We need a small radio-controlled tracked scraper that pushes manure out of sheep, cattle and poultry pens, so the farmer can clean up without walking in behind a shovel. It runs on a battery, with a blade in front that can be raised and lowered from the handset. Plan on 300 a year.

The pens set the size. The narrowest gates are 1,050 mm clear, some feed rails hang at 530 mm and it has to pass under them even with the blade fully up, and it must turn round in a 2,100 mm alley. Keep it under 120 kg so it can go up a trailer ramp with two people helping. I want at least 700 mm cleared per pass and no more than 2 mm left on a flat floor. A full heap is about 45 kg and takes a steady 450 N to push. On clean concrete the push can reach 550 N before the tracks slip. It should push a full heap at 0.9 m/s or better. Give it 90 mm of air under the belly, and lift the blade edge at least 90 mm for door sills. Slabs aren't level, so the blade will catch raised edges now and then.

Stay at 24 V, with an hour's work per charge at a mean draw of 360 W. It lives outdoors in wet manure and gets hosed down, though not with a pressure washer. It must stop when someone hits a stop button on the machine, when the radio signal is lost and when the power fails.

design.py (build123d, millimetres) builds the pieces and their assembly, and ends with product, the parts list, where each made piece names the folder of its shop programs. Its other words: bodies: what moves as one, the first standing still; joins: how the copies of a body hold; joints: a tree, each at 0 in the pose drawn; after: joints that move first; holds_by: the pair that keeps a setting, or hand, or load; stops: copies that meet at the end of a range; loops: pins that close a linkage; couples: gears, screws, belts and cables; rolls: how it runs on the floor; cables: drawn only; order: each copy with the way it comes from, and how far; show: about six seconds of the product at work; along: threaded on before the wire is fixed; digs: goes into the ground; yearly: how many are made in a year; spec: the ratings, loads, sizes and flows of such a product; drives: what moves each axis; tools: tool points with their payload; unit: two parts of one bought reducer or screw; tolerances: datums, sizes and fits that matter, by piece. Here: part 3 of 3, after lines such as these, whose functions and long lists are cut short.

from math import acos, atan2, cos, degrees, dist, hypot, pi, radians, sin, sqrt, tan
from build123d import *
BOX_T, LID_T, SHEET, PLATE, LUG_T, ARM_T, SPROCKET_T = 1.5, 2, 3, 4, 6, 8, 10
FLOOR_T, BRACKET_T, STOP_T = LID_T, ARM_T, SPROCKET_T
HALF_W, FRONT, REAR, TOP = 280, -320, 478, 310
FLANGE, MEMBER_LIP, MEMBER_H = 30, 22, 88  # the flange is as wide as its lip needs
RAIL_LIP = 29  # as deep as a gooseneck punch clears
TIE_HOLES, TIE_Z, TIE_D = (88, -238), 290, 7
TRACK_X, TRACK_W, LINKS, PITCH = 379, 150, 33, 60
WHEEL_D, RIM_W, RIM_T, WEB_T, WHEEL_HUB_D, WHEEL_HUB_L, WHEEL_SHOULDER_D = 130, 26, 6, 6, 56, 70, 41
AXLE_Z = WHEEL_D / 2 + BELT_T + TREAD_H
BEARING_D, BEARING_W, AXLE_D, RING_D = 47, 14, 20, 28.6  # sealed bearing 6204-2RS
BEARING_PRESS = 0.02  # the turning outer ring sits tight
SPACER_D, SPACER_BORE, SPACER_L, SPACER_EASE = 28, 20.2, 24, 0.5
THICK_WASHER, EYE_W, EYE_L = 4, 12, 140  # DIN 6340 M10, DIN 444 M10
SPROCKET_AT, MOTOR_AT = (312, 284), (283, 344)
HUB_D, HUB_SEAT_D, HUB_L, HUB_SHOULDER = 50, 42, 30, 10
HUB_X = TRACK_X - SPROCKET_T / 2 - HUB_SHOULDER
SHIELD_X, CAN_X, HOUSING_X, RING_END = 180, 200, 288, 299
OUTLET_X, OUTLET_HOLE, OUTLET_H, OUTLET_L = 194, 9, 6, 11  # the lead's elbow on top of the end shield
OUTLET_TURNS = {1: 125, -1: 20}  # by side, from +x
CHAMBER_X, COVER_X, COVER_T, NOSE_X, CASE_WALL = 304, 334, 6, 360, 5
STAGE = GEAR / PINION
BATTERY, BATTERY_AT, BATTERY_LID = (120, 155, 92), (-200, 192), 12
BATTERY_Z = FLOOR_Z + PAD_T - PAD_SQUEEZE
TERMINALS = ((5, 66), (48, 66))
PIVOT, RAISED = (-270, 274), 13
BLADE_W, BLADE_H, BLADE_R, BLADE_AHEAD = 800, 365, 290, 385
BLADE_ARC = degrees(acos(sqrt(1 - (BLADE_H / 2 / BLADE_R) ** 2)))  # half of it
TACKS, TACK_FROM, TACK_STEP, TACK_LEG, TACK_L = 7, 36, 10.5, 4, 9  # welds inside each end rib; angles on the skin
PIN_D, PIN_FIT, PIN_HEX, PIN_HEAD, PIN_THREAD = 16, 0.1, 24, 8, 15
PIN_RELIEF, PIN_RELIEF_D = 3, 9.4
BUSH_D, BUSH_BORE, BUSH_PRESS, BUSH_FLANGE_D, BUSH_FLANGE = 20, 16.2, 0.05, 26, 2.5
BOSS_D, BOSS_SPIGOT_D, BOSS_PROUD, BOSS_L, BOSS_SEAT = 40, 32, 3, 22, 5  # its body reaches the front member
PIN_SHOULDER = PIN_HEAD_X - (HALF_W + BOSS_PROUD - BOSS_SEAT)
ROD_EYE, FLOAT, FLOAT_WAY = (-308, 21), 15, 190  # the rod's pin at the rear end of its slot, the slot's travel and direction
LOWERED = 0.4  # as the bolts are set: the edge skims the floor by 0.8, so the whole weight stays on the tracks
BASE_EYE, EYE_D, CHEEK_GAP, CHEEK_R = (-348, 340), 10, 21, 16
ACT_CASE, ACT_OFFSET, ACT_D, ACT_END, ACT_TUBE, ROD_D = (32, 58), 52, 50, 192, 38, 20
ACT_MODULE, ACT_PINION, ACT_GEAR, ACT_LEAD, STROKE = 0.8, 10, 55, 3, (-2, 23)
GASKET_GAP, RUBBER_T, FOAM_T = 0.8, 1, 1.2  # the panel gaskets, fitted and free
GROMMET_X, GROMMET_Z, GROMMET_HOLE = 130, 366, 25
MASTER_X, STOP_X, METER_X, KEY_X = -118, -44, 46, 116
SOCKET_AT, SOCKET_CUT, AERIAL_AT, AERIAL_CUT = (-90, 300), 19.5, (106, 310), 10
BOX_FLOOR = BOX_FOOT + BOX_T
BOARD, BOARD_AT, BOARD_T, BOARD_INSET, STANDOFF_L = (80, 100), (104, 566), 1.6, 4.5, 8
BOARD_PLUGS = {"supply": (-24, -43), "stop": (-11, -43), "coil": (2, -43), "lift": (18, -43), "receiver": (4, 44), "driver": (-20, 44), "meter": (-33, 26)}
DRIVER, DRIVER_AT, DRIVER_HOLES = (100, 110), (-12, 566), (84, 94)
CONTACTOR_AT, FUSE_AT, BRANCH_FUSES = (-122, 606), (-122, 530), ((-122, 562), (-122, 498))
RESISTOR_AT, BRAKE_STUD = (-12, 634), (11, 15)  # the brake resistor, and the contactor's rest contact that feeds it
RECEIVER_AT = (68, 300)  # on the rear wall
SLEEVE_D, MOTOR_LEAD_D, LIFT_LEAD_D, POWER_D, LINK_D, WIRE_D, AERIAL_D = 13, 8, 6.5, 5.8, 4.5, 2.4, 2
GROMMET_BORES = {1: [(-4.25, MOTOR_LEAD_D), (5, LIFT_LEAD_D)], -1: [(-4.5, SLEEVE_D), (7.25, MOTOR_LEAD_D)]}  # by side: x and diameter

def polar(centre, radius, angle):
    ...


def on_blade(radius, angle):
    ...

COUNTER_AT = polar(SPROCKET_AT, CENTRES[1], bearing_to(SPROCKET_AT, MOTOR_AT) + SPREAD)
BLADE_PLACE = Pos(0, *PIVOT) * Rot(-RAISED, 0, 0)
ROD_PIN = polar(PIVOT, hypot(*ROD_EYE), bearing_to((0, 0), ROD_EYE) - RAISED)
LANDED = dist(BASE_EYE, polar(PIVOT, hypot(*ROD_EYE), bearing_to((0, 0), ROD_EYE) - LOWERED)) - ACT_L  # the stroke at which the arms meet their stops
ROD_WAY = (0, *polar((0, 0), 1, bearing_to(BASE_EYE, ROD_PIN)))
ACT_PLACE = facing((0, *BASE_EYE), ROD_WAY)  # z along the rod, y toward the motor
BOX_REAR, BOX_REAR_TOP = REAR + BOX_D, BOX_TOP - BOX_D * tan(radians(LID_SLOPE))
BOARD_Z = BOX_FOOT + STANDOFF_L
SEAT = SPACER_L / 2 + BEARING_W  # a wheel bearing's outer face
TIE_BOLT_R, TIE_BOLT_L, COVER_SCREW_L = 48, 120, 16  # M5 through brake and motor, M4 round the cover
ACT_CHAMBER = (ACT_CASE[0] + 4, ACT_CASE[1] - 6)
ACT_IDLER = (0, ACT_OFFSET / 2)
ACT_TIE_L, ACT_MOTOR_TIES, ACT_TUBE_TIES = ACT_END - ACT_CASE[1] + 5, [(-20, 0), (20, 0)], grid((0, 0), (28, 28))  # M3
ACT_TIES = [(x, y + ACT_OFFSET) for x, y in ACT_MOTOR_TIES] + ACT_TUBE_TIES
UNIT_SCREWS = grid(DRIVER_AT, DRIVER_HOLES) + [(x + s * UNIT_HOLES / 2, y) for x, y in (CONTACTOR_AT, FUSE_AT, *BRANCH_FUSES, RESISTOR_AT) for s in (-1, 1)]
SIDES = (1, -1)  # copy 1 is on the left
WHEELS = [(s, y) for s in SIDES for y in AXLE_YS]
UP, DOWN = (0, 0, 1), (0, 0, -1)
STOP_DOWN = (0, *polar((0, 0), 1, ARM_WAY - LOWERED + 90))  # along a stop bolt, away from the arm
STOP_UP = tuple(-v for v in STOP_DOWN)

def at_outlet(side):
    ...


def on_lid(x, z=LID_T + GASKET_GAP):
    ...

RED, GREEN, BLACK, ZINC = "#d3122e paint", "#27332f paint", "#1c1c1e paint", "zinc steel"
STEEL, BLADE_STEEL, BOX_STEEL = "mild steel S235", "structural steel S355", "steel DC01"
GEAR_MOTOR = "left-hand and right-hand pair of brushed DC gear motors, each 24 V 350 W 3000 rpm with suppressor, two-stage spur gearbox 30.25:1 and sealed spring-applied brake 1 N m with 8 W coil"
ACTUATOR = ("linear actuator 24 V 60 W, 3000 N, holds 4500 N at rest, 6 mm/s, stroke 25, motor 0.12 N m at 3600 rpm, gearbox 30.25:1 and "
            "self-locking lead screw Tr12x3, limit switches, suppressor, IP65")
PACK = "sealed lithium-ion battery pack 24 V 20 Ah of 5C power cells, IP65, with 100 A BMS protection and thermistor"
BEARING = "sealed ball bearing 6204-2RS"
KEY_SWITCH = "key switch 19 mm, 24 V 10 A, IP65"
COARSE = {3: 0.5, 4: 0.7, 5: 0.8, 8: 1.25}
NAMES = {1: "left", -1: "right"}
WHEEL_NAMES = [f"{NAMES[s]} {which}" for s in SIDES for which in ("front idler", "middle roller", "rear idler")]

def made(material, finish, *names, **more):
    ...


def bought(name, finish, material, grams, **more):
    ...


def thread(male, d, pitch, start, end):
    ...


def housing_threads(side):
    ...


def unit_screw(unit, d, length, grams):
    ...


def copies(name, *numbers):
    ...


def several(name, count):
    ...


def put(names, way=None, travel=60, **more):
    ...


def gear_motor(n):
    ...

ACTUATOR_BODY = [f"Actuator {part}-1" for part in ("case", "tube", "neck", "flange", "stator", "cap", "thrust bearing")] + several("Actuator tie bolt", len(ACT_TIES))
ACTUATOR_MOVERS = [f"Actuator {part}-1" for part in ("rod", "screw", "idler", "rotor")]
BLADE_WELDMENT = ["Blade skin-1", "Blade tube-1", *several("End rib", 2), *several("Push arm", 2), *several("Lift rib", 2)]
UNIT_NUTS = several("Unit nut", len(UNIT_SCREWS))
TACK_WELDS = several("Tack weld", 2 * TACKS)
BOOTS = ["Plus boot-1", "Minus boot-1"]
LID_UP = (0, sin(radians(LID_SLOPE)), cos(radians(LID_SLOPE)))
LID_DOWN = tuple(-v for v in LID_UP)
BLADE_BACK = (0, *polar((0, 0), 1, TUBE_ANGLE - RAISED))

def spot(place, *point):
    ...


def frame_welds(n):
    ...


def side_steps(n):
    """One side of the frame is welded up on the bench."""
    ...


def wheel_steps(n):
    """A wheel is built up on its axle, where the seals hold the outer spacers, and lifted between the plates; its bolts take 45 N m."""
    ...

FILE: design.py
def drive_steps(n):
    s = SIDES[n - 1]
    out, back, four = (s, 0, 0), (-s, 0, 0), range(4 * n - 3, 4 * n + 1)
    inside = [[-s * 165, 0, 0], [0, 0, 250]]  # past the brake
    return [put(gear_motor(n), out, 160), put(copies("Gearbox washer", *four), path=inside), put(copies("Gearbox bolt, thread lock", *four), path=inside),
            {"group": f"{NAMES[s]} sprocket", "steps": [put(f"Sprocket hub-{n}"), put(f"Sprocket plate-{n}", out, 30),
                                                        put(f"Sprocket ring-{2 * n - 1}", back, 20), put(f"Sprocket ring-{2 * n}", out, 20)]},
            put(f"@{NAMES[s]} sprocket", out, 40), put(f"Hub washer-{n}", out, 10), put(f"Hub bolt, thread lock-{n}", out, 30),
            put(f"Rubber track-{n}", in_place="wound")]  # an endless band, levered over the slackened idlers


def lead(d, finish, *points, ends_on="frame"):
    """A cable from terminal to terminal. A point is (place, direction) or a bare place; at a terminal the direction points out of it."""
    places = [Vector(p[0] if len(p) == 2 else p) for p in points]
    ways = [Vector(p[1]) if len(p) == 2 else (places[k + 1] - places[k]).normalized() + (places[k] - places[k - 1]).normalized() for k, p in enumerate(points)]
    bodies = ["frame"] * (len(points) - 1) + [ends_on]
    return {"d": d, "finish": finish, "through": [[body, list(place), list(way.normalized())] for body, place, way in zip(bodies, places, ways[:-1] + [-ways[-1]])]}


AHEAD, ASTERN, LEFT, RIGHT = (0, -1, 0), (0, 1, 0), (1, 0, 0), (-1, 0, 0)
PLUS, MINUS, SHEATH = "#d8262c plastic", "black plastic", "#232325 rubber"


def stud(at, x, high):
    return (at[0] + x, at[1], BOX_FLOOR + high), UP


def driver_terminal(side, y):
    return (DRIVER_AT[0] + side * (DRIVER[0] / 2 - 9), DRIVER_AT[1] + y, BOX_FLOOR + 22), UP


def board_terminal(name, pole=0):
    x, y = BOARD_PLUGS[name]
    return (BOARD_AT[0] + x + pole * 2.54, BOARD_AT[1] + y - 4, BOARD_Z + BOARD_T + 4), AHEAD


def board_plug(name, pole=0):
    x, y = BOARD_PLUGS[name]
    return (BOARD_AT[0] + x + pole * 1.25, BOARD_AT[1] + y, BOARD_Z + BOARD_T + 6), UP


def lid_terminal(unit_x, x, depth):
    return spot(on_lid(unit_x), x, 0, -depth), LID_DOWN


def coil_terminal(pole):
    return (CONTACTOR_AT[0] + 20, CONTACTOR_AT[1] + 10 + 5 * pole, BOX_FLOOR + 36), LEFT


def battery_post(k, high):
    return BATTERY_AT[0] + TERMINALS[k][0], BATTERY_AT[1] + TERMINALS[k][1], BATTERY_Z + BATTERY[2] + high


def socket_pin(pole):
    return (SOCKET_AT[0] + 4 * pole, BOX_REAR + GASKET_GAP - 22, SOCKET_AT[1]), AHEAD


def motor_outlet(side):
    return spot(at_outlet(side), OUTLET_L, 0, OUTLET_H), (*polar((0, 0), 1, OUTLET_TURNS[side]), 0)


def in_grommet(side, bore, y):
    return (side * GROMMET_X + GROMMET_BORES[side][bore][0], REAR + y, GROMMET_Z), AHEAD


FUSE_IN, FUSE_OUT = stud(FUSE_AT, -15, 32), stud(FUSE_AT, 15, 32)
(KEY_FUSE_IN, KEY_FUSE_OUT), (CHARGE_FUSE_IN, CHARGE_FUSE_OUT) = [(stud(at, -12, 32), stud(at, 12, 32)) for at in BRANCH_FUSES]
CONTACTOR_IN, CONTACTOR_OUT = stud(CONTACTOR_AT, -11, 62), stud(CONTACTOR_AT, 11, 62)
CONTACTOR_REST = stud((CONTACTOR_AT[0], CONTACTOR_AT[1] + BRAKE_STUD[1]), BRAKE_STUD[0], 62)
DRIVER_MINUS, DRIVER_PLUS = driver_terminal(-1, 8), driver_terminal(-1, 26)
SLEEVE_IN, SLEEVE_OUT = in_grommet(-1, 0, 8)[0], (-138, 298, 305)
RAIL_X, RAIL_Z = HALF_W - FLANGE + SHEET + LIFT_LEAD_D / 2 + 0.1, TOP - RAIL_LIP + LIFT_LEAD_D / 2 + 0.1

# Every wire to the lid has a loop that lets the lid rise 120 mm
CABLES = [
    # Battery to fuse and driver, in one sleeve
    lead(SLEEVE_D, SHEATH, (SLEEVE_IN, AHEAD), in_grommet(-1, 0, -6), ((-132, 420, 394), (0, -1, 0.9)),
         ((-126, 338, 438), AHEAD), ((-119, 283, 383), DOWN), (SLEEVE_OUT, (0.5, 0.2, 1))),
    *[lead(POWER_D, colour, (SLEEVE_OUT, (-0.5, -0.2, -1)), (battery_post(k, 22), DOWN), (battery_post(k, 9), UP)) for k, colour in enumerate((PLUS, MINUS))],
    lead(POWER_D, PLUS, (SLEEVE_IN, ASTERN), (-142, 516, 330), FUSE_IN),
    lead(POWER_D, MINUS, (SLEEVE_IN, ASTERN), (-128, 514, 332), (-98, 512, 282), (-78, 545, 258), DRIVER_MINUS),
    # Fuse, master switch, contactor, driver
    lead(POWER_D, PLUS, FUSE_OUT, ((-75, 532, 287), (1, 0, 0.2)), ((-46, 532, 290), LEFT), ((-22, 556, 294), ASTERN),
         ((-46, 580, 298), RIGHT), ((-78, 568, 302), (-1, -0.5, 0.1)), lid_terminal(MASTER_X, 11, 48)),
    lead(POWER_D, PLUS, lid_terminal(MASTER_X, -11, 48), ((-113, 570, 302), (1, 1, -0.2)), ((-80, 583, 308), LEFT), ((-57, 606, 316), (0, 1, 0.3)),
         ((-80, 629, 324), RIGHT), ((-112, 622, 318), (-1, -0.4, -0.4)), CONTACTOR_IN),
    lead(POWER_D, PLUS, CONTACTOR_OUT, ((-84, 600, 292), (1, -0.2, 0)), DRIVER_PLUS),
    # Brake resistor, from the contactor's rest contact to the driver's minus
    lead(LINK_D, PLUS, CONTACTOR_REST, ((-72, 630, 290), (1, 0.15, -0.3)), stud(RESISTOR_AT, -15, 28)),
    lead(LINK_D, MINUS, stud(RESISTOR_AT, 15, 28), ((-24, 604, 286), (-1, -1, 0)), DRIVER_MINUS),
    # Track motors
    lead(MOTOR_LEAD_D, SHEATH, driver_terminal(-1, -22), (-66, 520, 300), (-106, 520, 356), in_grommet(-1, 1, 8),
         in_grommet(-1, 1, -6), (-128, 425, 352), (-132, 365, 358), (-140, 316, 394), motor_outlet(-1)),
    lead(MOTOR_LEAD_D, SHEATH, driver_terminal(1, -22), (56, 530, 305), (110, 518, 356), in_grommet(1, 0, 8),
         in_grommet(1, 0, -6), (132, 410, 390), (156, 345, 412), motor_outlet(1)),
    # Lift actuator: round the left motor, inside the left rail and over the front member
    lead(LIFT_LEAD_D, SHEATH, board_terminal("lift"), ((124, 487, 251), UP), (131, 503, 295),
         ((135, 518, 334), UP), in_grommet(1, 1, 8), in_grommet(1, 1, -6), (150, 410, 400), (200, 368, 398),
         (236, 358, 325), (242, 305, 270), (248, 235, 262), (256, 170, 273), *[((RAIL_X, y, RAIL_Z), AHEAD) for y in TIE_HOLES],
         ((255, -270, 252), (-0.15, -0.2, -1)), ((220, -275, 222), RIGHT), (172, -276, 268), ((140, -284, 325), (-0.4, -0.45, 1)),
         (spot(ACT_PLACE, ACT_D / 2 + 1, ACT_OFFSET, 45), LEFT), ends_on="actuator"),
    # The board's supply, through its fuse and the key switch
    lead(LINK_D, PLUS, CONTACTOR_IN, ((-137, 584, 290), AHEAD), ((-136, 562, 266), DOWN), KEY_FUSE_IN),
    lead(WIRE_D, PLUS, KEY_FUSE_OUT, (-80, 578, 268), (-10, 600, 266), (80, 622, 275), ((140, 605, 295), AHEAD), lid_terminal(KEY_X, 4, 32)),
    lead(WIRE_D, PLUS, lid_terminal(KEY_X, -4, 32), ((108, 590, 312), ASTERN), ((112, 616, 286), DOWN), ((100, 570, 262), AHEAD),
         ((76, 498, 236), DOWN), board_terminal("supply", -1)),
    lead(WIRE_D, MINUS, DRIVER_MINUS, (-30, 555, 264), (50, 512, 256), ((82, 501, 230), DOWN), board_terminal("supply", 1)),
    # Stop button, contactor coil and meter
    *[lead(WIRE_D, "yellow plastic", lid_terminal(STOP_X, 4 * p, 42), (-18 + 2 * p, 590, 312 + 2 * p), ((30, 612, 298 + 2 * p), LEFT),
           (82, 545, 284 + 2 * p), ((93 + 2.5 * p, 497, 236), DOWN), board_terminal("stop", p)) for p in SIDES],
    *[lead(WIRE_D, colour, coil_terminal(p), (-76, 616 + 5 * p, 258), (-20, 592 + 5 * p, 276), (70 + 4 * p, 545, 270),
           ((106 + 2.5 * p, 497, 238), DOWN), board_terminal("coil", p)) for p, colour in ((-1, PLUS), (1, MINUS))],
    *[lead(1.6, colour, board_plug("meter", p), ((100, 592 + 2 * p, 244), LEFT), ((146 + p, 566 + 2 * p, 280), UP), ((105, 536 + 2 * p, 320), RIGHT),
           lid_terminal(METER_X, 8 * p, 20)) for p, colour in ((-1, PLUS), (1, MINUS))],
    # Signals
    lead(4, "grey plastic", board_plug("receiver"), (100, 632, 255), ((RECEIVER_AT[0] + 12, BOX_REAR - 9, RECEIVER_AT[1] - 13), DOWN)),
    lead(4, "grey plastic", board_plug("driver"), ((56, 600, 254), (-1, -0.3, 0)), driver_terminal(1, 26)),
    lead(AERIAL_D, MINUS, ((RECEIVER_AT[0] + 23, BOX_REAR - 15.4, RECEIVER_AT[1] + 10), LEFT),
         ((AERIAL_AT[0], BOX_REAR - 5, AERIAL_AT[1]), ASTERN), ((AERIAL_AT[0], BOX_REAR + 4, AERIAL_AT[1]), ASTERN),
         ((AERIAL_AT[0], BOX_REAR + 16, AERIAL_AT[1] - 45), UP)),  # the aerial
    # Charging, through its fuse
    lead(LINK_D, PLUS, FUSE_OUT, ((-120.5, 514, 259.2), (-27, -32, 0)), CHARGE_FUSE_IN),
    lead(WIRE_D, PLUS, socket_pin(-1), (-102, 590, 296), (-116, 535, 282), (-112, 504, 270), CHARGE_FUSE_OUT),
    lead(WIRE_D, MINUS, socket_pin(1), (-70, 604, 302), (-56, 580, 280), DRIVER_MINUS),
]

product = {
    "name": "Radio-controlled tracked manure scraper",
    "yearly": 300,
    "pieces": {
        **made(STEEL, RED, "Left wall", "Right wall", "Front member", "Rear member", "Track beam", "Inner plate"),
        **made(STEEL, RED, "Gusset", "Tension lug", "Motor plate", "Floor tab", "Actuator cheek"),
        **made(STEEL, RED, "Floor bracket", "Front floor bracket", threads=[thread(False, 8, 1.25, (0, 0, 0), (0, 0, -BRACKET_T))]),
        **made(STEEL, RED, "Stop block", threads=[thread(False, 10, 1.5, (0, 0, 0), (0, 0, -STOP_T))]),
        **made(STEEL, RED, "Pivot boss", threads=[thread(False, 12, 1.75, (0, 0, -BOSS_SEAT), (0, 0, -BOSS_L))]),
        **made(BOX_STEEL, RED, "Box wrap", "Box end", "Box lid"),
        **made(STEEL, GREEN, "End rib", "Blade tube", "Lift rib"),
        **made(STEEL, BLACK, "Sprocket plate", "Sprocket ring", "Sprocket hub", "Battery strap"),
        **made(BLADE_STEEL, GREEN, "Blade skin", "Push arm"),
        **made(STEEL, "#3c3c3f paint", "Floor plate"),
        **made("cast iron", BLACK, "Wheel"),
        **made("steel C45", ZINC, "Axle"),
        **made(STEEL, ZINC, "Spacer"),
        **made("steel C45", ZINC, "Pivot pin", threads=[thread(True, 12, 1.75, (0, 0, -PIN_SHOULDER - PIN_RELIEF), (0, 0, -PIN_SHOULDER - PIN_THREAD))]),
        **made("phosphor bronze", "bronze", "Pivot bush"),
        **made("foam", "black rubber", "Battery pad", "Lid gasket"),
        **made("FR4", "green plastic", "Control board"),  # varnished, with its plugs masked
        "Rubber track": bought("endless rubber track belt 150 x 60 x 33, steel cords, a steel core bar with guide horns at each pitch", "#4b4a48 rubber", "rubber", 7700),
        "Tack weld": bought("MIG filler wire G3Si1, 0.8", GREEN, STEEL, 0.6),
        **{f"{NAMES[s].title()} gear housing": bought(GEAR_MOTOR, "aluminium", "aluminium A380", 780, threads=housing_threads(s)) for s in SIDES},
        **{f"{NAMES[s].title()} gear cover": bought(GEAR_MOTOR, "aluminium", "aluminium A380", 230) for s in SIDES},
        "Motor stator": bought(GEAR_MOTOR, "#26282d paint", STEEL, 1600),
        "Motor shield": bought(GEAR_MOTOR, "aluminium", "aluminium A380", 280),
        "Motor lead elbow": bought(GEAR_MOTOR, "black rubber", "rubber EPDM", 3),
        "Motor brake": bought(GEAR_MOTOR, BLACK, STEEL, 400),
        "Motor rotor": bought(GEAR_MOTOR, "copper", "electrical steel M400-50A", 1950),
        "Countershaft": bought(GEAR_MOTOR, "steel", "case-hardening steel 16MnCr5", 260),
        "Output shaft": bought(GEAR_MOTOR, "steel", "case-hardening steel 16MnCr5", 800,
                               threads=[thread(False, 8, 1.25, (0, 0, HUB_X + HUB_L - 1), (0, 0, HUB_X + HUB_L - 23))]),
        **{name: bought(GEAR_MOTOR, "steel", "bearing steel 100Cr6", grams)
           for name, grams in (("Rotor bearing", 22), ("Countershaft bearing", 19), ("Tail bearing", 30), ("Output bearing", 80))},
        "Output seal": bought(GEAR_MOTOR, "black rubber", "rubber NBR", 8),
        "Motor tie bolt": unit_screw(GEAR_MOTOR, 5, TIE_BOLT_L, 19),

        "Gear cover screw": unit_screw(GEAR_MOTOR, 4, COVER_SCREW_L, 2),
        "Actuator tie bolt": unit_screw(ACTUATOR, 3, ACT_TIE_L, 8),
        "Actuator case": bought(ACTUATOR, BLACK, "aluminium A380", 190,
                                threads=[thread(False, 3, COARSE[3], (*p, ACT_CASE[1]), (*p, ACT_CHAMBER[1])) for p in ACT_TIES]),
        "Actuator tube": bought(ACTUATOR, "aluminium", "aluminium 6063-T6", 250),
        "Actuator neck": bought(ACTUATOR, "#44484e paint", "aluminium A380", 15),
        "Actuator flange": bought(ACTUATOR, "aluminium", "aluminium A380", 40),
        "Actuator stator": bought(ACTUATOR, "#44484e paint", STEEL, 450),
        "Actuator cap": bought(ACTUATOR, "aluminium", "aluminium A380", 30),
        "Actuator rotor": bought(ACTUATOR, "copper", "electrical steel M400-50A", 420),
        "Actuator idler": bought(ACTUATOR, "steel", "sintered steel", 58),
        "Actuator screw": bought(ACTUATOR, "steel", "steel C45", 195),
        "Actuator thrust bearing": bought(ACTUATOR, "steel", "bearing steel 100Cr6", 22),
        "Actuator rod": bought(ACTUATOR, "stainless steel", "stainless steel 304", 160),
        "Battery case": bought(PACK, "#15474f plastic", "ABS", 3000),
        "Battery top": bought(PACK, "#3b3b3f plastic", "ABS", 200),
        "Motor driver": bought("potted dual brushed motor driver 24 V, 2 x 30 A, current limit 38 A a channel, IP65, with heat sink and separate logic supply",
                               "aluminium", "aluminium 6063-T6", 450),
        "Contactor": bought("sealed changeover DC contactor 100 A, coil 24 V 4 W, with stud caps", "black plastic", "PBT-GF30 V0", 260),
        "Brake resistor": bought("aluminium-housed brake resistor 0.15 ohm 100 W", "aluminium", "aluminium 6063-T6", 50),
        "Main fuse": bought("MIDI fuse 80 A 58 V in its covered holder", "black plastic", "PBT-GF30 V0", 45),
        "Branch fuse": bought("blade fuse 10 A 32 V in its covered holder", "black plastic", "PBT-GF30 V0", 20),
        "Receiver": bought("splash-proof 2.4 GHz six-channel radio receiver 5 V with fail-safe and wire antenna", "black plastic", "ABS", 15),
        "Master switch": bought("sealed snap-in rocker circuit breaker switch 32 V DC 80 A, IP65", "black plastic", "PA6-GF30 V0", 70),
        "Battery meter": bought("snap-in battery voltmeter 24 V, IP65", "#8d8a8e plastic", "ABS", 25),
        "Stop button": bought("latching emergency stop button 22 mm, normally closed, 24 V 10 A, IP65",
                              "#e03a36 plastic", "PA6", 35, threads=[thread(True, 22, 1, (0, 0, 0), (0, 0, -14))]),
        "Stop button nut": bought("panel nut M22x1", "black plastic", "PA6", 3, threads=[thread(False, 22, 1, (0, 0, 0), (0, 0, 4))]),
        "Key switch": bought(KEY_SWITCH, "chrome", "zinc", 45, threads=[thread(True, 19, 1, (0, 0, 0), (0, 0, -14))]),
        "Key": bought(KEY_SWITCH, "black plastic", "PA6", 8),
        "Charge socket": bought("capped charge socket 19 mm, 2 poles, 30 V 10 A", "black plastic", "PA6", 20, threads=[thread(True, 19, 1, (0, 0, 0), (0, 0, -12))]),
        "Panel nut": bought("panel nut M19x1", "nickel", "brass C360", 5, threads=[thread(False, 19, 1, (0, 0, 0), (0, 0, 3))]),
        "Panel gasket": bought("panel gasket 19 x 24.6 x 1", "black rubber", "rubber EPDM", 0.3),
        "Stop button gasket": bought("panel gasket 22 x 29 x 1", "black rubber", "rubber EPDM", 0.4),
        "Master switch gasket": bought("closed-cell foam bezel gasket 42 x 22", "black rubber", "foam", 0.1),
        "Meter gasket": bought("closed-cell foam bezel gasket 58 x 24", "black rubber", "foam", 0.1),
        "Left grommet": bought("split strain-relief grommet 25 for cables of 8 and 6.5", "black rubber", "rubber EPDM", 4),
        "Right grommet": bought("split strain-relief grommet 25 for cables of 13 and 8", "black rubber", "rubber EPDM", 4),
        "Plus boot": bought("terminal boot 14 mm, red", "#d8262c rubber", "rubber EPDM", 2),
        "Minus boot": bought("terminal boot 14 mm, black", "black rubber", "rubber EPDM", 2),
        "Cable tie": bought("cable tie 100 x 3.6, UV black", "black plastic", "PA6", 0.5, flexible=True),
        "Aerial grommet": bought("split strain-relief grommet 10 for a cable of 2", "black rubber", "rubber EPDM", 1),
        **{f"Wheel bearing {which} ring": bought(BEARING, "steel", "bearing steel 100Cr6", grams) for which, grams in (("inner", 32), ("outer", 74))},
        "Wheel seal": bought("shaft seal DIN 3760 AS 28 x 47 x 7", "black rubber", "rubber NBR", 10),
        "Tension eye bolt": bought("eye bolt DIN 444 LB M10x140, long thread", ZINC, "bolt steel 23MnB4", 95,
                                   threads=[thread(True, 10, 1.5, (25, 0, 0), (EYE_L, 0, 0))]),
        "Clevis pin": bought("grooved clevis pin 10 x 38", ZINC, "steel C45", 30),
        "E-clip": {"bought": "DIN6799 8"},
        **{name: bought("washer DIN 6340 M10", ZINC, "steel C45", 16) for name in ("Axle washer", "Adjuster washer")},
        "Floor washer": bought("washer ISO 7093 M8", ZINC, STEEL, 6),
        "Hub washer": bought("shaft end washer 8.4 x 32 x 4", ZINC, "steel C45", 23),
        **{name: {"bought": size, "finish": ZINC} for size, names in {
            "ISO4017 M10x40": ["Idler bolt, thread lock"], "ISO4017 M10x30": ["Stop bolt"], "ISO4017 M10x20": ["Roller bolt, thread lock"],
            "ISO4017 M8x25": ["Gearbox bolt, thread lock", "Hub bolt, thread lock"], "ISO4017 M8x16": ["Floor bolt, thread lock"],
            "ISO4017 M6x12": ["Strap bolt, thread lock", "Box bolt, thread lock"],
            "ISO4032 M10": ["Tension nut", "Stop lock nut"], "CLINCH M6": ["Strap nut", "Box nut"],
            "ISO7089 M8": ["Gearbox washer"], "ISO7089 M16": ["Thrust washer"],
            "ISO7045 M4x8": ["Lid screw, thread lock"], "ISO7045 M4x12": ["Unit screw, thread lock"], "ISO7045 M3x6": ["Board screw, thread lock"],
            "CLINCH M4": ["Clinch nut", "Unit nut"], "STANDOFF M3x8": ["Standoff"]}.items() for name in names},
    },
    "tolerances": {
        "Wheel": {"features": [{"at": [0, 0, s * (SEAT - BEARING_W / 2)], "d": BEARING_D - BEARING_PRESS, "size": "JS7"} for s in SIDES]  # which makes 47 N7
                  + [{"at": [(WHEEL_SHOULDER_D + BEARING_D) / 4, 0, s * SPACER_L / 2], "place": 0.03} for s in SIDES]},
        "Spacer": {"features": [{"at": [(SPACER_BORE + SPACER_D) / 4, 0, s * SPACER_L / 2], "place": 0.03} for s in SIDES]},
        "Pivot bush": {"features": [{"at": [(BUSH_D + BUSH_PRESS) / 2, 0, ARM_T / 2], "size": "js6"}]},
    },
    "bodies": {
        "frame": ["Left wall-1"],
        **{f"{NAMES[s]} sprocket": [f"{part}-{n}" for part in ("Output shaft", "Sprocket hub", "Sprocket plate", "Hub washer",
                                                               "Hub bolt, thread lock")] + copies("Sprocket ring", 2 * n - 1, 2 * n)
           for n, s in enumerate(SIDES, 1)},
        **{f"{NAMES[s]} countershaft": [f"Countershaft-{n}"] for n, s in enumerate(SIDES, 1)},
        **{f"{NAMES[s]} rotor": [f"Motor rotor-{n}"] for n, s in enumerate(SIDES, 1)},
        **{name: [f"Wheel-{n}", *copies("Wheel seal", 2 * n - 1, 2 * n), *copies("Wheel bearing outer ring", 2 * n - 1, 2 * n)]
           for n, name in enumerate(WHEEL_NAMES, 1)},
        "blade": BLADE_WELDMENT + TACK_WELDS + several("Pivot bush", 2),
        "actuator": ACTUATOR_BODY,
        "actuator rod": ["Actuator rod-1", "Clevis pin-2", "E-clip-2"],
        **{f"actuator {part}": [f"Actuator {part}-1"] for part in ("screw", "idler", "rotor")},
    },
    "joins": [
        # MIG fillet welds, stitched on the blade's skin, unbroken round the box's ends; only the tacks on the blade's face are drawn
        *[[a, b, "weld"] for n in (1, 2) for a, b in frame_welds(n)],
        *[["Blade skin-1", other, "weld"] for other in BLADE_WELDMENT[1:]],
        *[["Blade tube-1", other, "weld"] for other in BLADE_WELDMENT[4:]],
        *[[f"Sprocket plate-{n}", other, "weld"] for n in (1, 2) for other in [f"Sprocket hub-{n}", *copies("Sprocket ring", 2 * n - 1, 2 * n)]],
        *[["Box wrap-1", end, "weld"] for end in several("Box end", 2)],
        *[[tack, f"End rib-{k // TACKS + 1}", "weld"] for k, tack in enumerate(TACK_WELDS)],
        *[[f"Pivot bush-{n}", f"Push arm-{n}", "press"] for n in (1, 2)],
        *[[f"{part}-{k}", f"Wheel-{(k + 1) // 2}", "press"] for part in ("Wheel bearing outer ring", "Wheel seal") for k in range(1, 13)],
        *[[nut, "Battery strap-1", "press"] for nut in several("Strap nut", 2)],
        *[[part, "Box wrap-1", "press"] for part in several("Clinch nut", 4) + several("Box nut", 3) + UNIT_NUTS + several("Standoff", 4)],
        *[[part, "Box lid-1", "snap"] for part in ("Master switch-1", "Battery meter-1")],
        *[[tie, "Left wall-1", "tie"] for tie in several("Cable tie", 2)],
        *[[boot, "Battery top-1", "press"] for boot in BOOTS],
        ["Receiver-1", "Box wrap-1", "glue"],  # by foam tape, which isn't drawn
        ["Battery pad-1", "Floor plate-1", "glue"], ["Lid gasket-1", "Box lid-1", "glue"],  # contact adhesive
    ],
    # Each end idler is also set along its slot, 15 mm either way, and locked by bolts and nuts; that slide is no joint here
    "joints": [
        *[{"name": f"{NAMES[s]} {part}", "type": "hinge", "on": "frame", "moves": f"{NAMES[s]} {part}", "at": [s * x, *at], "axis": [1, 0, 0]}
          for s in SIDES for part, x, at in (("sprocket", TRACK_X, SPROCKET_AT), ("countershaft", CHAMBER_X, COUNTER_AT), ("rotor", HOUSING_X, MOTOR_AT))],
        *[{"name": name, "type": "hinge", "on": "frame", "moves": name, "at": [s * TRACK_X, y, AXLE_Z],
           "axis": [1, 0, 0]} for name, (s, y) in zip(WHEEL_NAMES, WHEELS)],
        # The blade's weight keeps the rod's pin at the rear end of its slot until the arms lie on their stops; raised by hand, its ribs meet the actuator
        {"name": "blade lift", "type": "hinge", "on": "frame", "moves": "blade", "at": [0, *PIVOT], "axis": [-1, 0, 0], "range": [LOWERED - RAISED, 6]},
        {"name": "blade float", "type": "turn-slide", "on": "blade", "moves": "actuator rod", "at": [0, *ROD_PIN],
         "axis": [0, *polar((0, 0), 1, FLOAT_WAY - RAISED)], "about": [1, 0, 0], "range": [0, FLOAT], "after": {"lift actuator": LANDED}, "holds_by": "load"},
        {"name": "lift actuator", "type": "slide", "on": "actuator rod", "moves": "actuator",
         "at": spot(ACT_PLACE, 0, 0, ACT_END), "axis": [-v for v in ROD_WAY], "range": STROKE},
        *[{"name": f"actuator {part}", "type": "hinge", "on": "actuator", "moves": f"actuator {part}", "at": spot(ACT_PLACE, 0, y, ACT_CASE[1]), "axis": ROD_WAY}
          for part, y in (("screw", 0), ("idler", ACT_IDLER[1]), ("rotor", ACT_OFFSET))],
    ],
    "stops": [{"joint": "blade lift", "at": LOWERED - RAISED, "between": [f"Push arm-{n}", f"Stop bolt-{n}"]} for n in (1, 2)],
    "loops": [{"between": ["actuator", "frame"], "at": [0, *BASE_EYE], "axis": [1, 0, 0]}],
    "couples": [
        *[couple for n, s in enumerate(SIDES, 1) for couple in (
            {"follows": f"{NAMES[s]} countershaft", "drive": f"{NAMES[s]} sprocket", "ratio": -STAGE, "between": [f"Countershaft-{n}", f"Output shaft-{n}"]},
            {"follows": f"{NAMES[s]} rotor", "drive": f"{NAMES[s]} countershaft", "ratio": -STAGE, "between": [f"Motor rotor-{n}", f"Countershaft-{n}"]})],
        *[{"follows": name, "drive": f"{NAMES[s]} sprocket",
           "between": [f"Wheel-{n}", f"Sprocket plate-{SIDES.index(s) + 1}"], "belt": f"Rubber track-{SIDES.index(s) + 1}"}
          for n, (name, (s, _)) in enumerate(zip(WHEEL_NAMES, WHEELS), 1)],
        {"follows": "actuator screw", "drive": "lift actuator", "ratio": -360 / ACT_LEAD, "between": ["Actuator screw-1", "Actuator rod-1"], "unit": True},
        {"follows": "actuator idler", "drive": "actuator screw", "ratio": -ACT_GEAR / ACT_PINION, "between": ["Actuator idler-1", "Actuator screw-1"]},
        {"follows": "actuator rotor", "drive": "actuator idler", "ratio": -ACT_GEAR / ACT_PINION, "between": ["Actuator rotor-1", "Actuator idler-1"]},
    ],
    "drives": [
        *[{"joint": f"{NAMES[s]} sprocket", "by": [f"Motor stator-{n}", f"Motor rotor-{n}"],
           "rated": 27, "peak": 55, "speed": 595, "brake": True} for n, s in enumerate(SIDES, 1)],
        # It has no brake of its own: its screw locks itself
        {"joint": "lift actuator", "by": ["Actuator tube-1", "Actuator rod-1"], "rated": 3000, "peak": 4000, "speed": 6, "brake": True},
    ],
    "rolls": {"along": [0, -1, 0], "wheels": [[name, f"Wheel-{n}"] for n, name in enumerate(WHEEL_NAMES, 1) if "idler" in name], "driven_by": "left rear idler"},
    "tools": [{"on": "Blade skin-1", "at": spot(BLADE_PLACE, 0, *on_blade(BLADE_R + 1, 1 - BLADE_ARC)), "payload_kg": 5}],  # manure that clings to the blade
    "digs": ["Blade skin-1", *several("End rib", 2)],
    # Rails
    #   24 V, 80 A: battery with its 100 A protection, 80 A fuse, 80 A master switch, 100 A contactor, motor driver; 10 mm2 cores.
    #     The driver holds each motor to 38 A, so all drives together take 79 A at most, and 80 A with the spring brakes and the board. A steady push of 450 N takes 36 A.
    #   Brake: at rest the contactor lays the 0.15 ohm resistor across the driver's supply, and the motors feed it through the bridges' diodes; 6 mm2.
    #     That needs no power and no program: stop button, key, master switch or a dead battery all brake, from full speed with 35 A a motor.
    #   24 V, 10 A: from behind the master switch through a blade fuse and the key switch to the control board's J1; 1 mm2.
    #     There it parts into two self-resetting fuses, 3 A for the lift and 2 A for the rest, so a stalled lift cuts only itself, until it is let go.
    #   24 V, 0.9 A: from the board through the stop button (J3) to the coils of the contactor and both spring brakes (J4) and of both lift relays,
    #     so the button cuts all three drives and the brakes grip.
    #   5 V, 0.5 A: the board's converter, for its microcontroller and the receiver.
    #   29.4 V, 5 A from the charger: charge socket, 10 A fuse, main fuse, battery; 1 mm2.
    # Loads and inputs
    #   Track motors, 19 A rated and 38 A for a moment each: one channel of the driver each, 2 x 2.5 mm2.
    #   Spring brakes, 0.33 A each: two cores of 0.5 mm2 inside each motor's lead; their ends in the box, from the driver to J4, aren't drawn.
    #   Lift actuator, 2.5 A and 11 A stalled: relays K1 and K2 at J2, 2 x 1 mm2; its limit switches are inside it.
    #   Receiver: J5, five cores. The driver's logic supply and two signals: J6, four cores. Battery meter: J7, two wires.
    # Steering and the stop on loss of signal need the microcontroller's program, which is left out, as are handset and charger
    "cables": CABLES,
    "order": [
        *side_steps(1), *side_steps(2),
        put("@left side"), put("Front member-1", (-1, 0, 0)), put("Rear member-1", (0, 1, 0)),
        put("@right side", (-1, 0, 0)), put(several("Actuator cheek", 2), (0, -1, 0)), put(several("Stop block", 2), STOP_DOWN, 30),
        # The frame is coated here, with its threads and the faces that the axles clamp masked
        *[step for n in range(1, 7) for step in wheel_steps(n)],
        put("Floor plate-1", (0, 1, 0), 720), put(several("Floor washer", 4), UP, 10), put(several("Floor bolt, thread lock", 4), UP, 20),
        *drive_steps(1), *drive_steps(2),
        put("Battery pad-1", UP, 20), put(["Battery case-1", "Battery top-1"], path=[[0, 0, 10], [150, 0, 0], [0, 0, 250]]),
        {"group": "strap", "steps": [put("Battery strap-1"), put(several("Strap nut", 2), UP, 10)]},
        put("@strap", path=[[0, 0, 20], [150, 0, 0], [0, 0, 250]]), put(several("Strap bolt, thread lock", 2), DOWN, 20),
        {"group": "box", "steps": [
            put("Box wrap-1"), put("Box end-1", (1, 0, 0)), put("Box end-2", (-1, 0, 0)),
            put(copies("Clinch nut", 1, 2) + several("Box nut", 3), (0, 1, 0), 10), put(copies("Clinch nut", 3, 4), (0, -1, 0), 10),
            put(several("Standoff", 4) + UNIT_NUTS, DOWN, 15),
            put(["Left grommet-1", "Right grommet-1"], (0, -1, 0), 10), put("Aerial grommet-1", (0, 1, 0), 10),
            put(["Motor driver-1", "Contactor-1", "Brake resistor-1", "Main fuse-1", *several("Branch fuse", 2)], UP, 220),
            put(several("Unit screw, thread lock", len(UNIT_SCREWS)), UP, 15),
            put("Control board-1", UP, 220), put(several("Board screw, thread lock", 4), UP, 15), put("Receiver-1", (0, -1, 0), 20),
            put("Panel gasket-1", (0, 1, 0), 10), put("Charge socket-1", (0, 1, 0), 30), put("Panel nut-1", (0, -1, 0), 30)]},
        put("@box", (0, 1, 0)), put(several("Box bolt, thread lock", 3), (0, -1, 0), 40),
        {"group": "blade", "steps": [
            put("Blade skin-1"), put("End rib-1", (1, 0, 0)), put("End rib-2", (-1, 0, 0)), put(TACK_WELDS, (0, -1, 0), 10), put("Blade tube-1", BLADE_BACK),
            put(several("Lift rib", 2) + several("Push arm", 2), BLADE_BACK), put("Pivot bush-1", (-1, 0, 0), 20), put("Pivot bush-2", (1, 0, 0), 20)]},
        put("@blade", (0, -1, 0), 120),
        # The pivot pins are tightened on their shoulders, 20 N m with thread lock
        *[put(f"{part}-{n}", (s, 0, 0), 50) for n, s in enumerate(SIDES, 1) for part in ("Thrust washer", "Pivot pin")],
        # The stop bolts are set with the blade's edge on a 0.8 mm shim, and locked
        *[step for n in (1, 2) for step in ({"group": f"stop {n}", "steps": [put(f"Stop bolt-{n}"), put(f"Stop lock nut-{n}", STOP_UP, 30)]},
                                            put(f"@stop {n}", STOP_DOWN, 30))],
        put(ACTUATOR_BODY + ACTUATOR_MOVERS, UP, 150), put(several("Clevis pin", 2), (-1, 0, 0), 50), put(several("E-clip", 2), UP, 20),
        # The cables are laid and joined here, before the lid goes on; the split grommets go in with them, not with the box
        put(several("Cable tie", 2), in_place="tied"), put(BOOTS, UP, 15),
        {"group": "lid", "steps": [
            put("Box lid-1"), put("Lid gasket-1", LID_DOWN, 30),
            put(["Master switch gasket-1", "Meter gasket-1", "Stop button gasket-1", "Panel gasket-2"], LID_UP, 10),
            put(["Master switch-1", "Battery meter-1", "Stop button-1"], LID_UP),
            put(["Key switch-1", "Key-1"], LID_UP), put(["Stop button nut-1", "Panel nut-2"], LID_DOWN)]},
        put("@lid", UP, 90), put(copies("Lid screw, thread lock", 1, 2), (0, -1, 0), 15), put(copies("Lid screw, thread lock", 3, 4), (0, 1, 0), 15),
    ],
    "show": [
        {"move": {"lift actuator": LANDED, "blade float.slide": 0}, "seconds": 1.2},
        {"move": {"lift actuator": STROKE[1], "blade float.slide": STROKE[1] - LANDED}, "seconds": 0.6},
        {"move": {"left sprocket": 540, "right sprocket": 540}, "seconds": 1.8},
        {"move": {"lift actuator": LANDED, "blade float.slide": 0}, "seconds": 0.6},
        {"move": {"lift actuator": STROKE[0], "blade float.slide": 0}, "seconds": 1.2},
        {"move": {"left sprocket": 0, "right sprocket": 0}, "seconds": 1.5},
    ],
    "spec": {
        "grams": 103000,
        "volts": 24, "watts": 360, "run_hours": 1,  # the mean draw; both motors together are rated at 700 W
        "use": "vehicle, outdoor, wet",
        # 550 N is the push at which the tracks slip on a clean floor; the steady push is 450 N, which with 100 N of rolling drag takes 26 N m a side
        "loads": [{"on": "Blade skin-1", "newtons": 550, "way": [0, 1, 0], "at": spot(BLADE_PLACE, 0, *on_blade(BLADE_R, -25))},
                  *[{"joint": f"{NAMES[s]} sprocket", "newton_metres": 55} for s in SIDES]],
    },
}
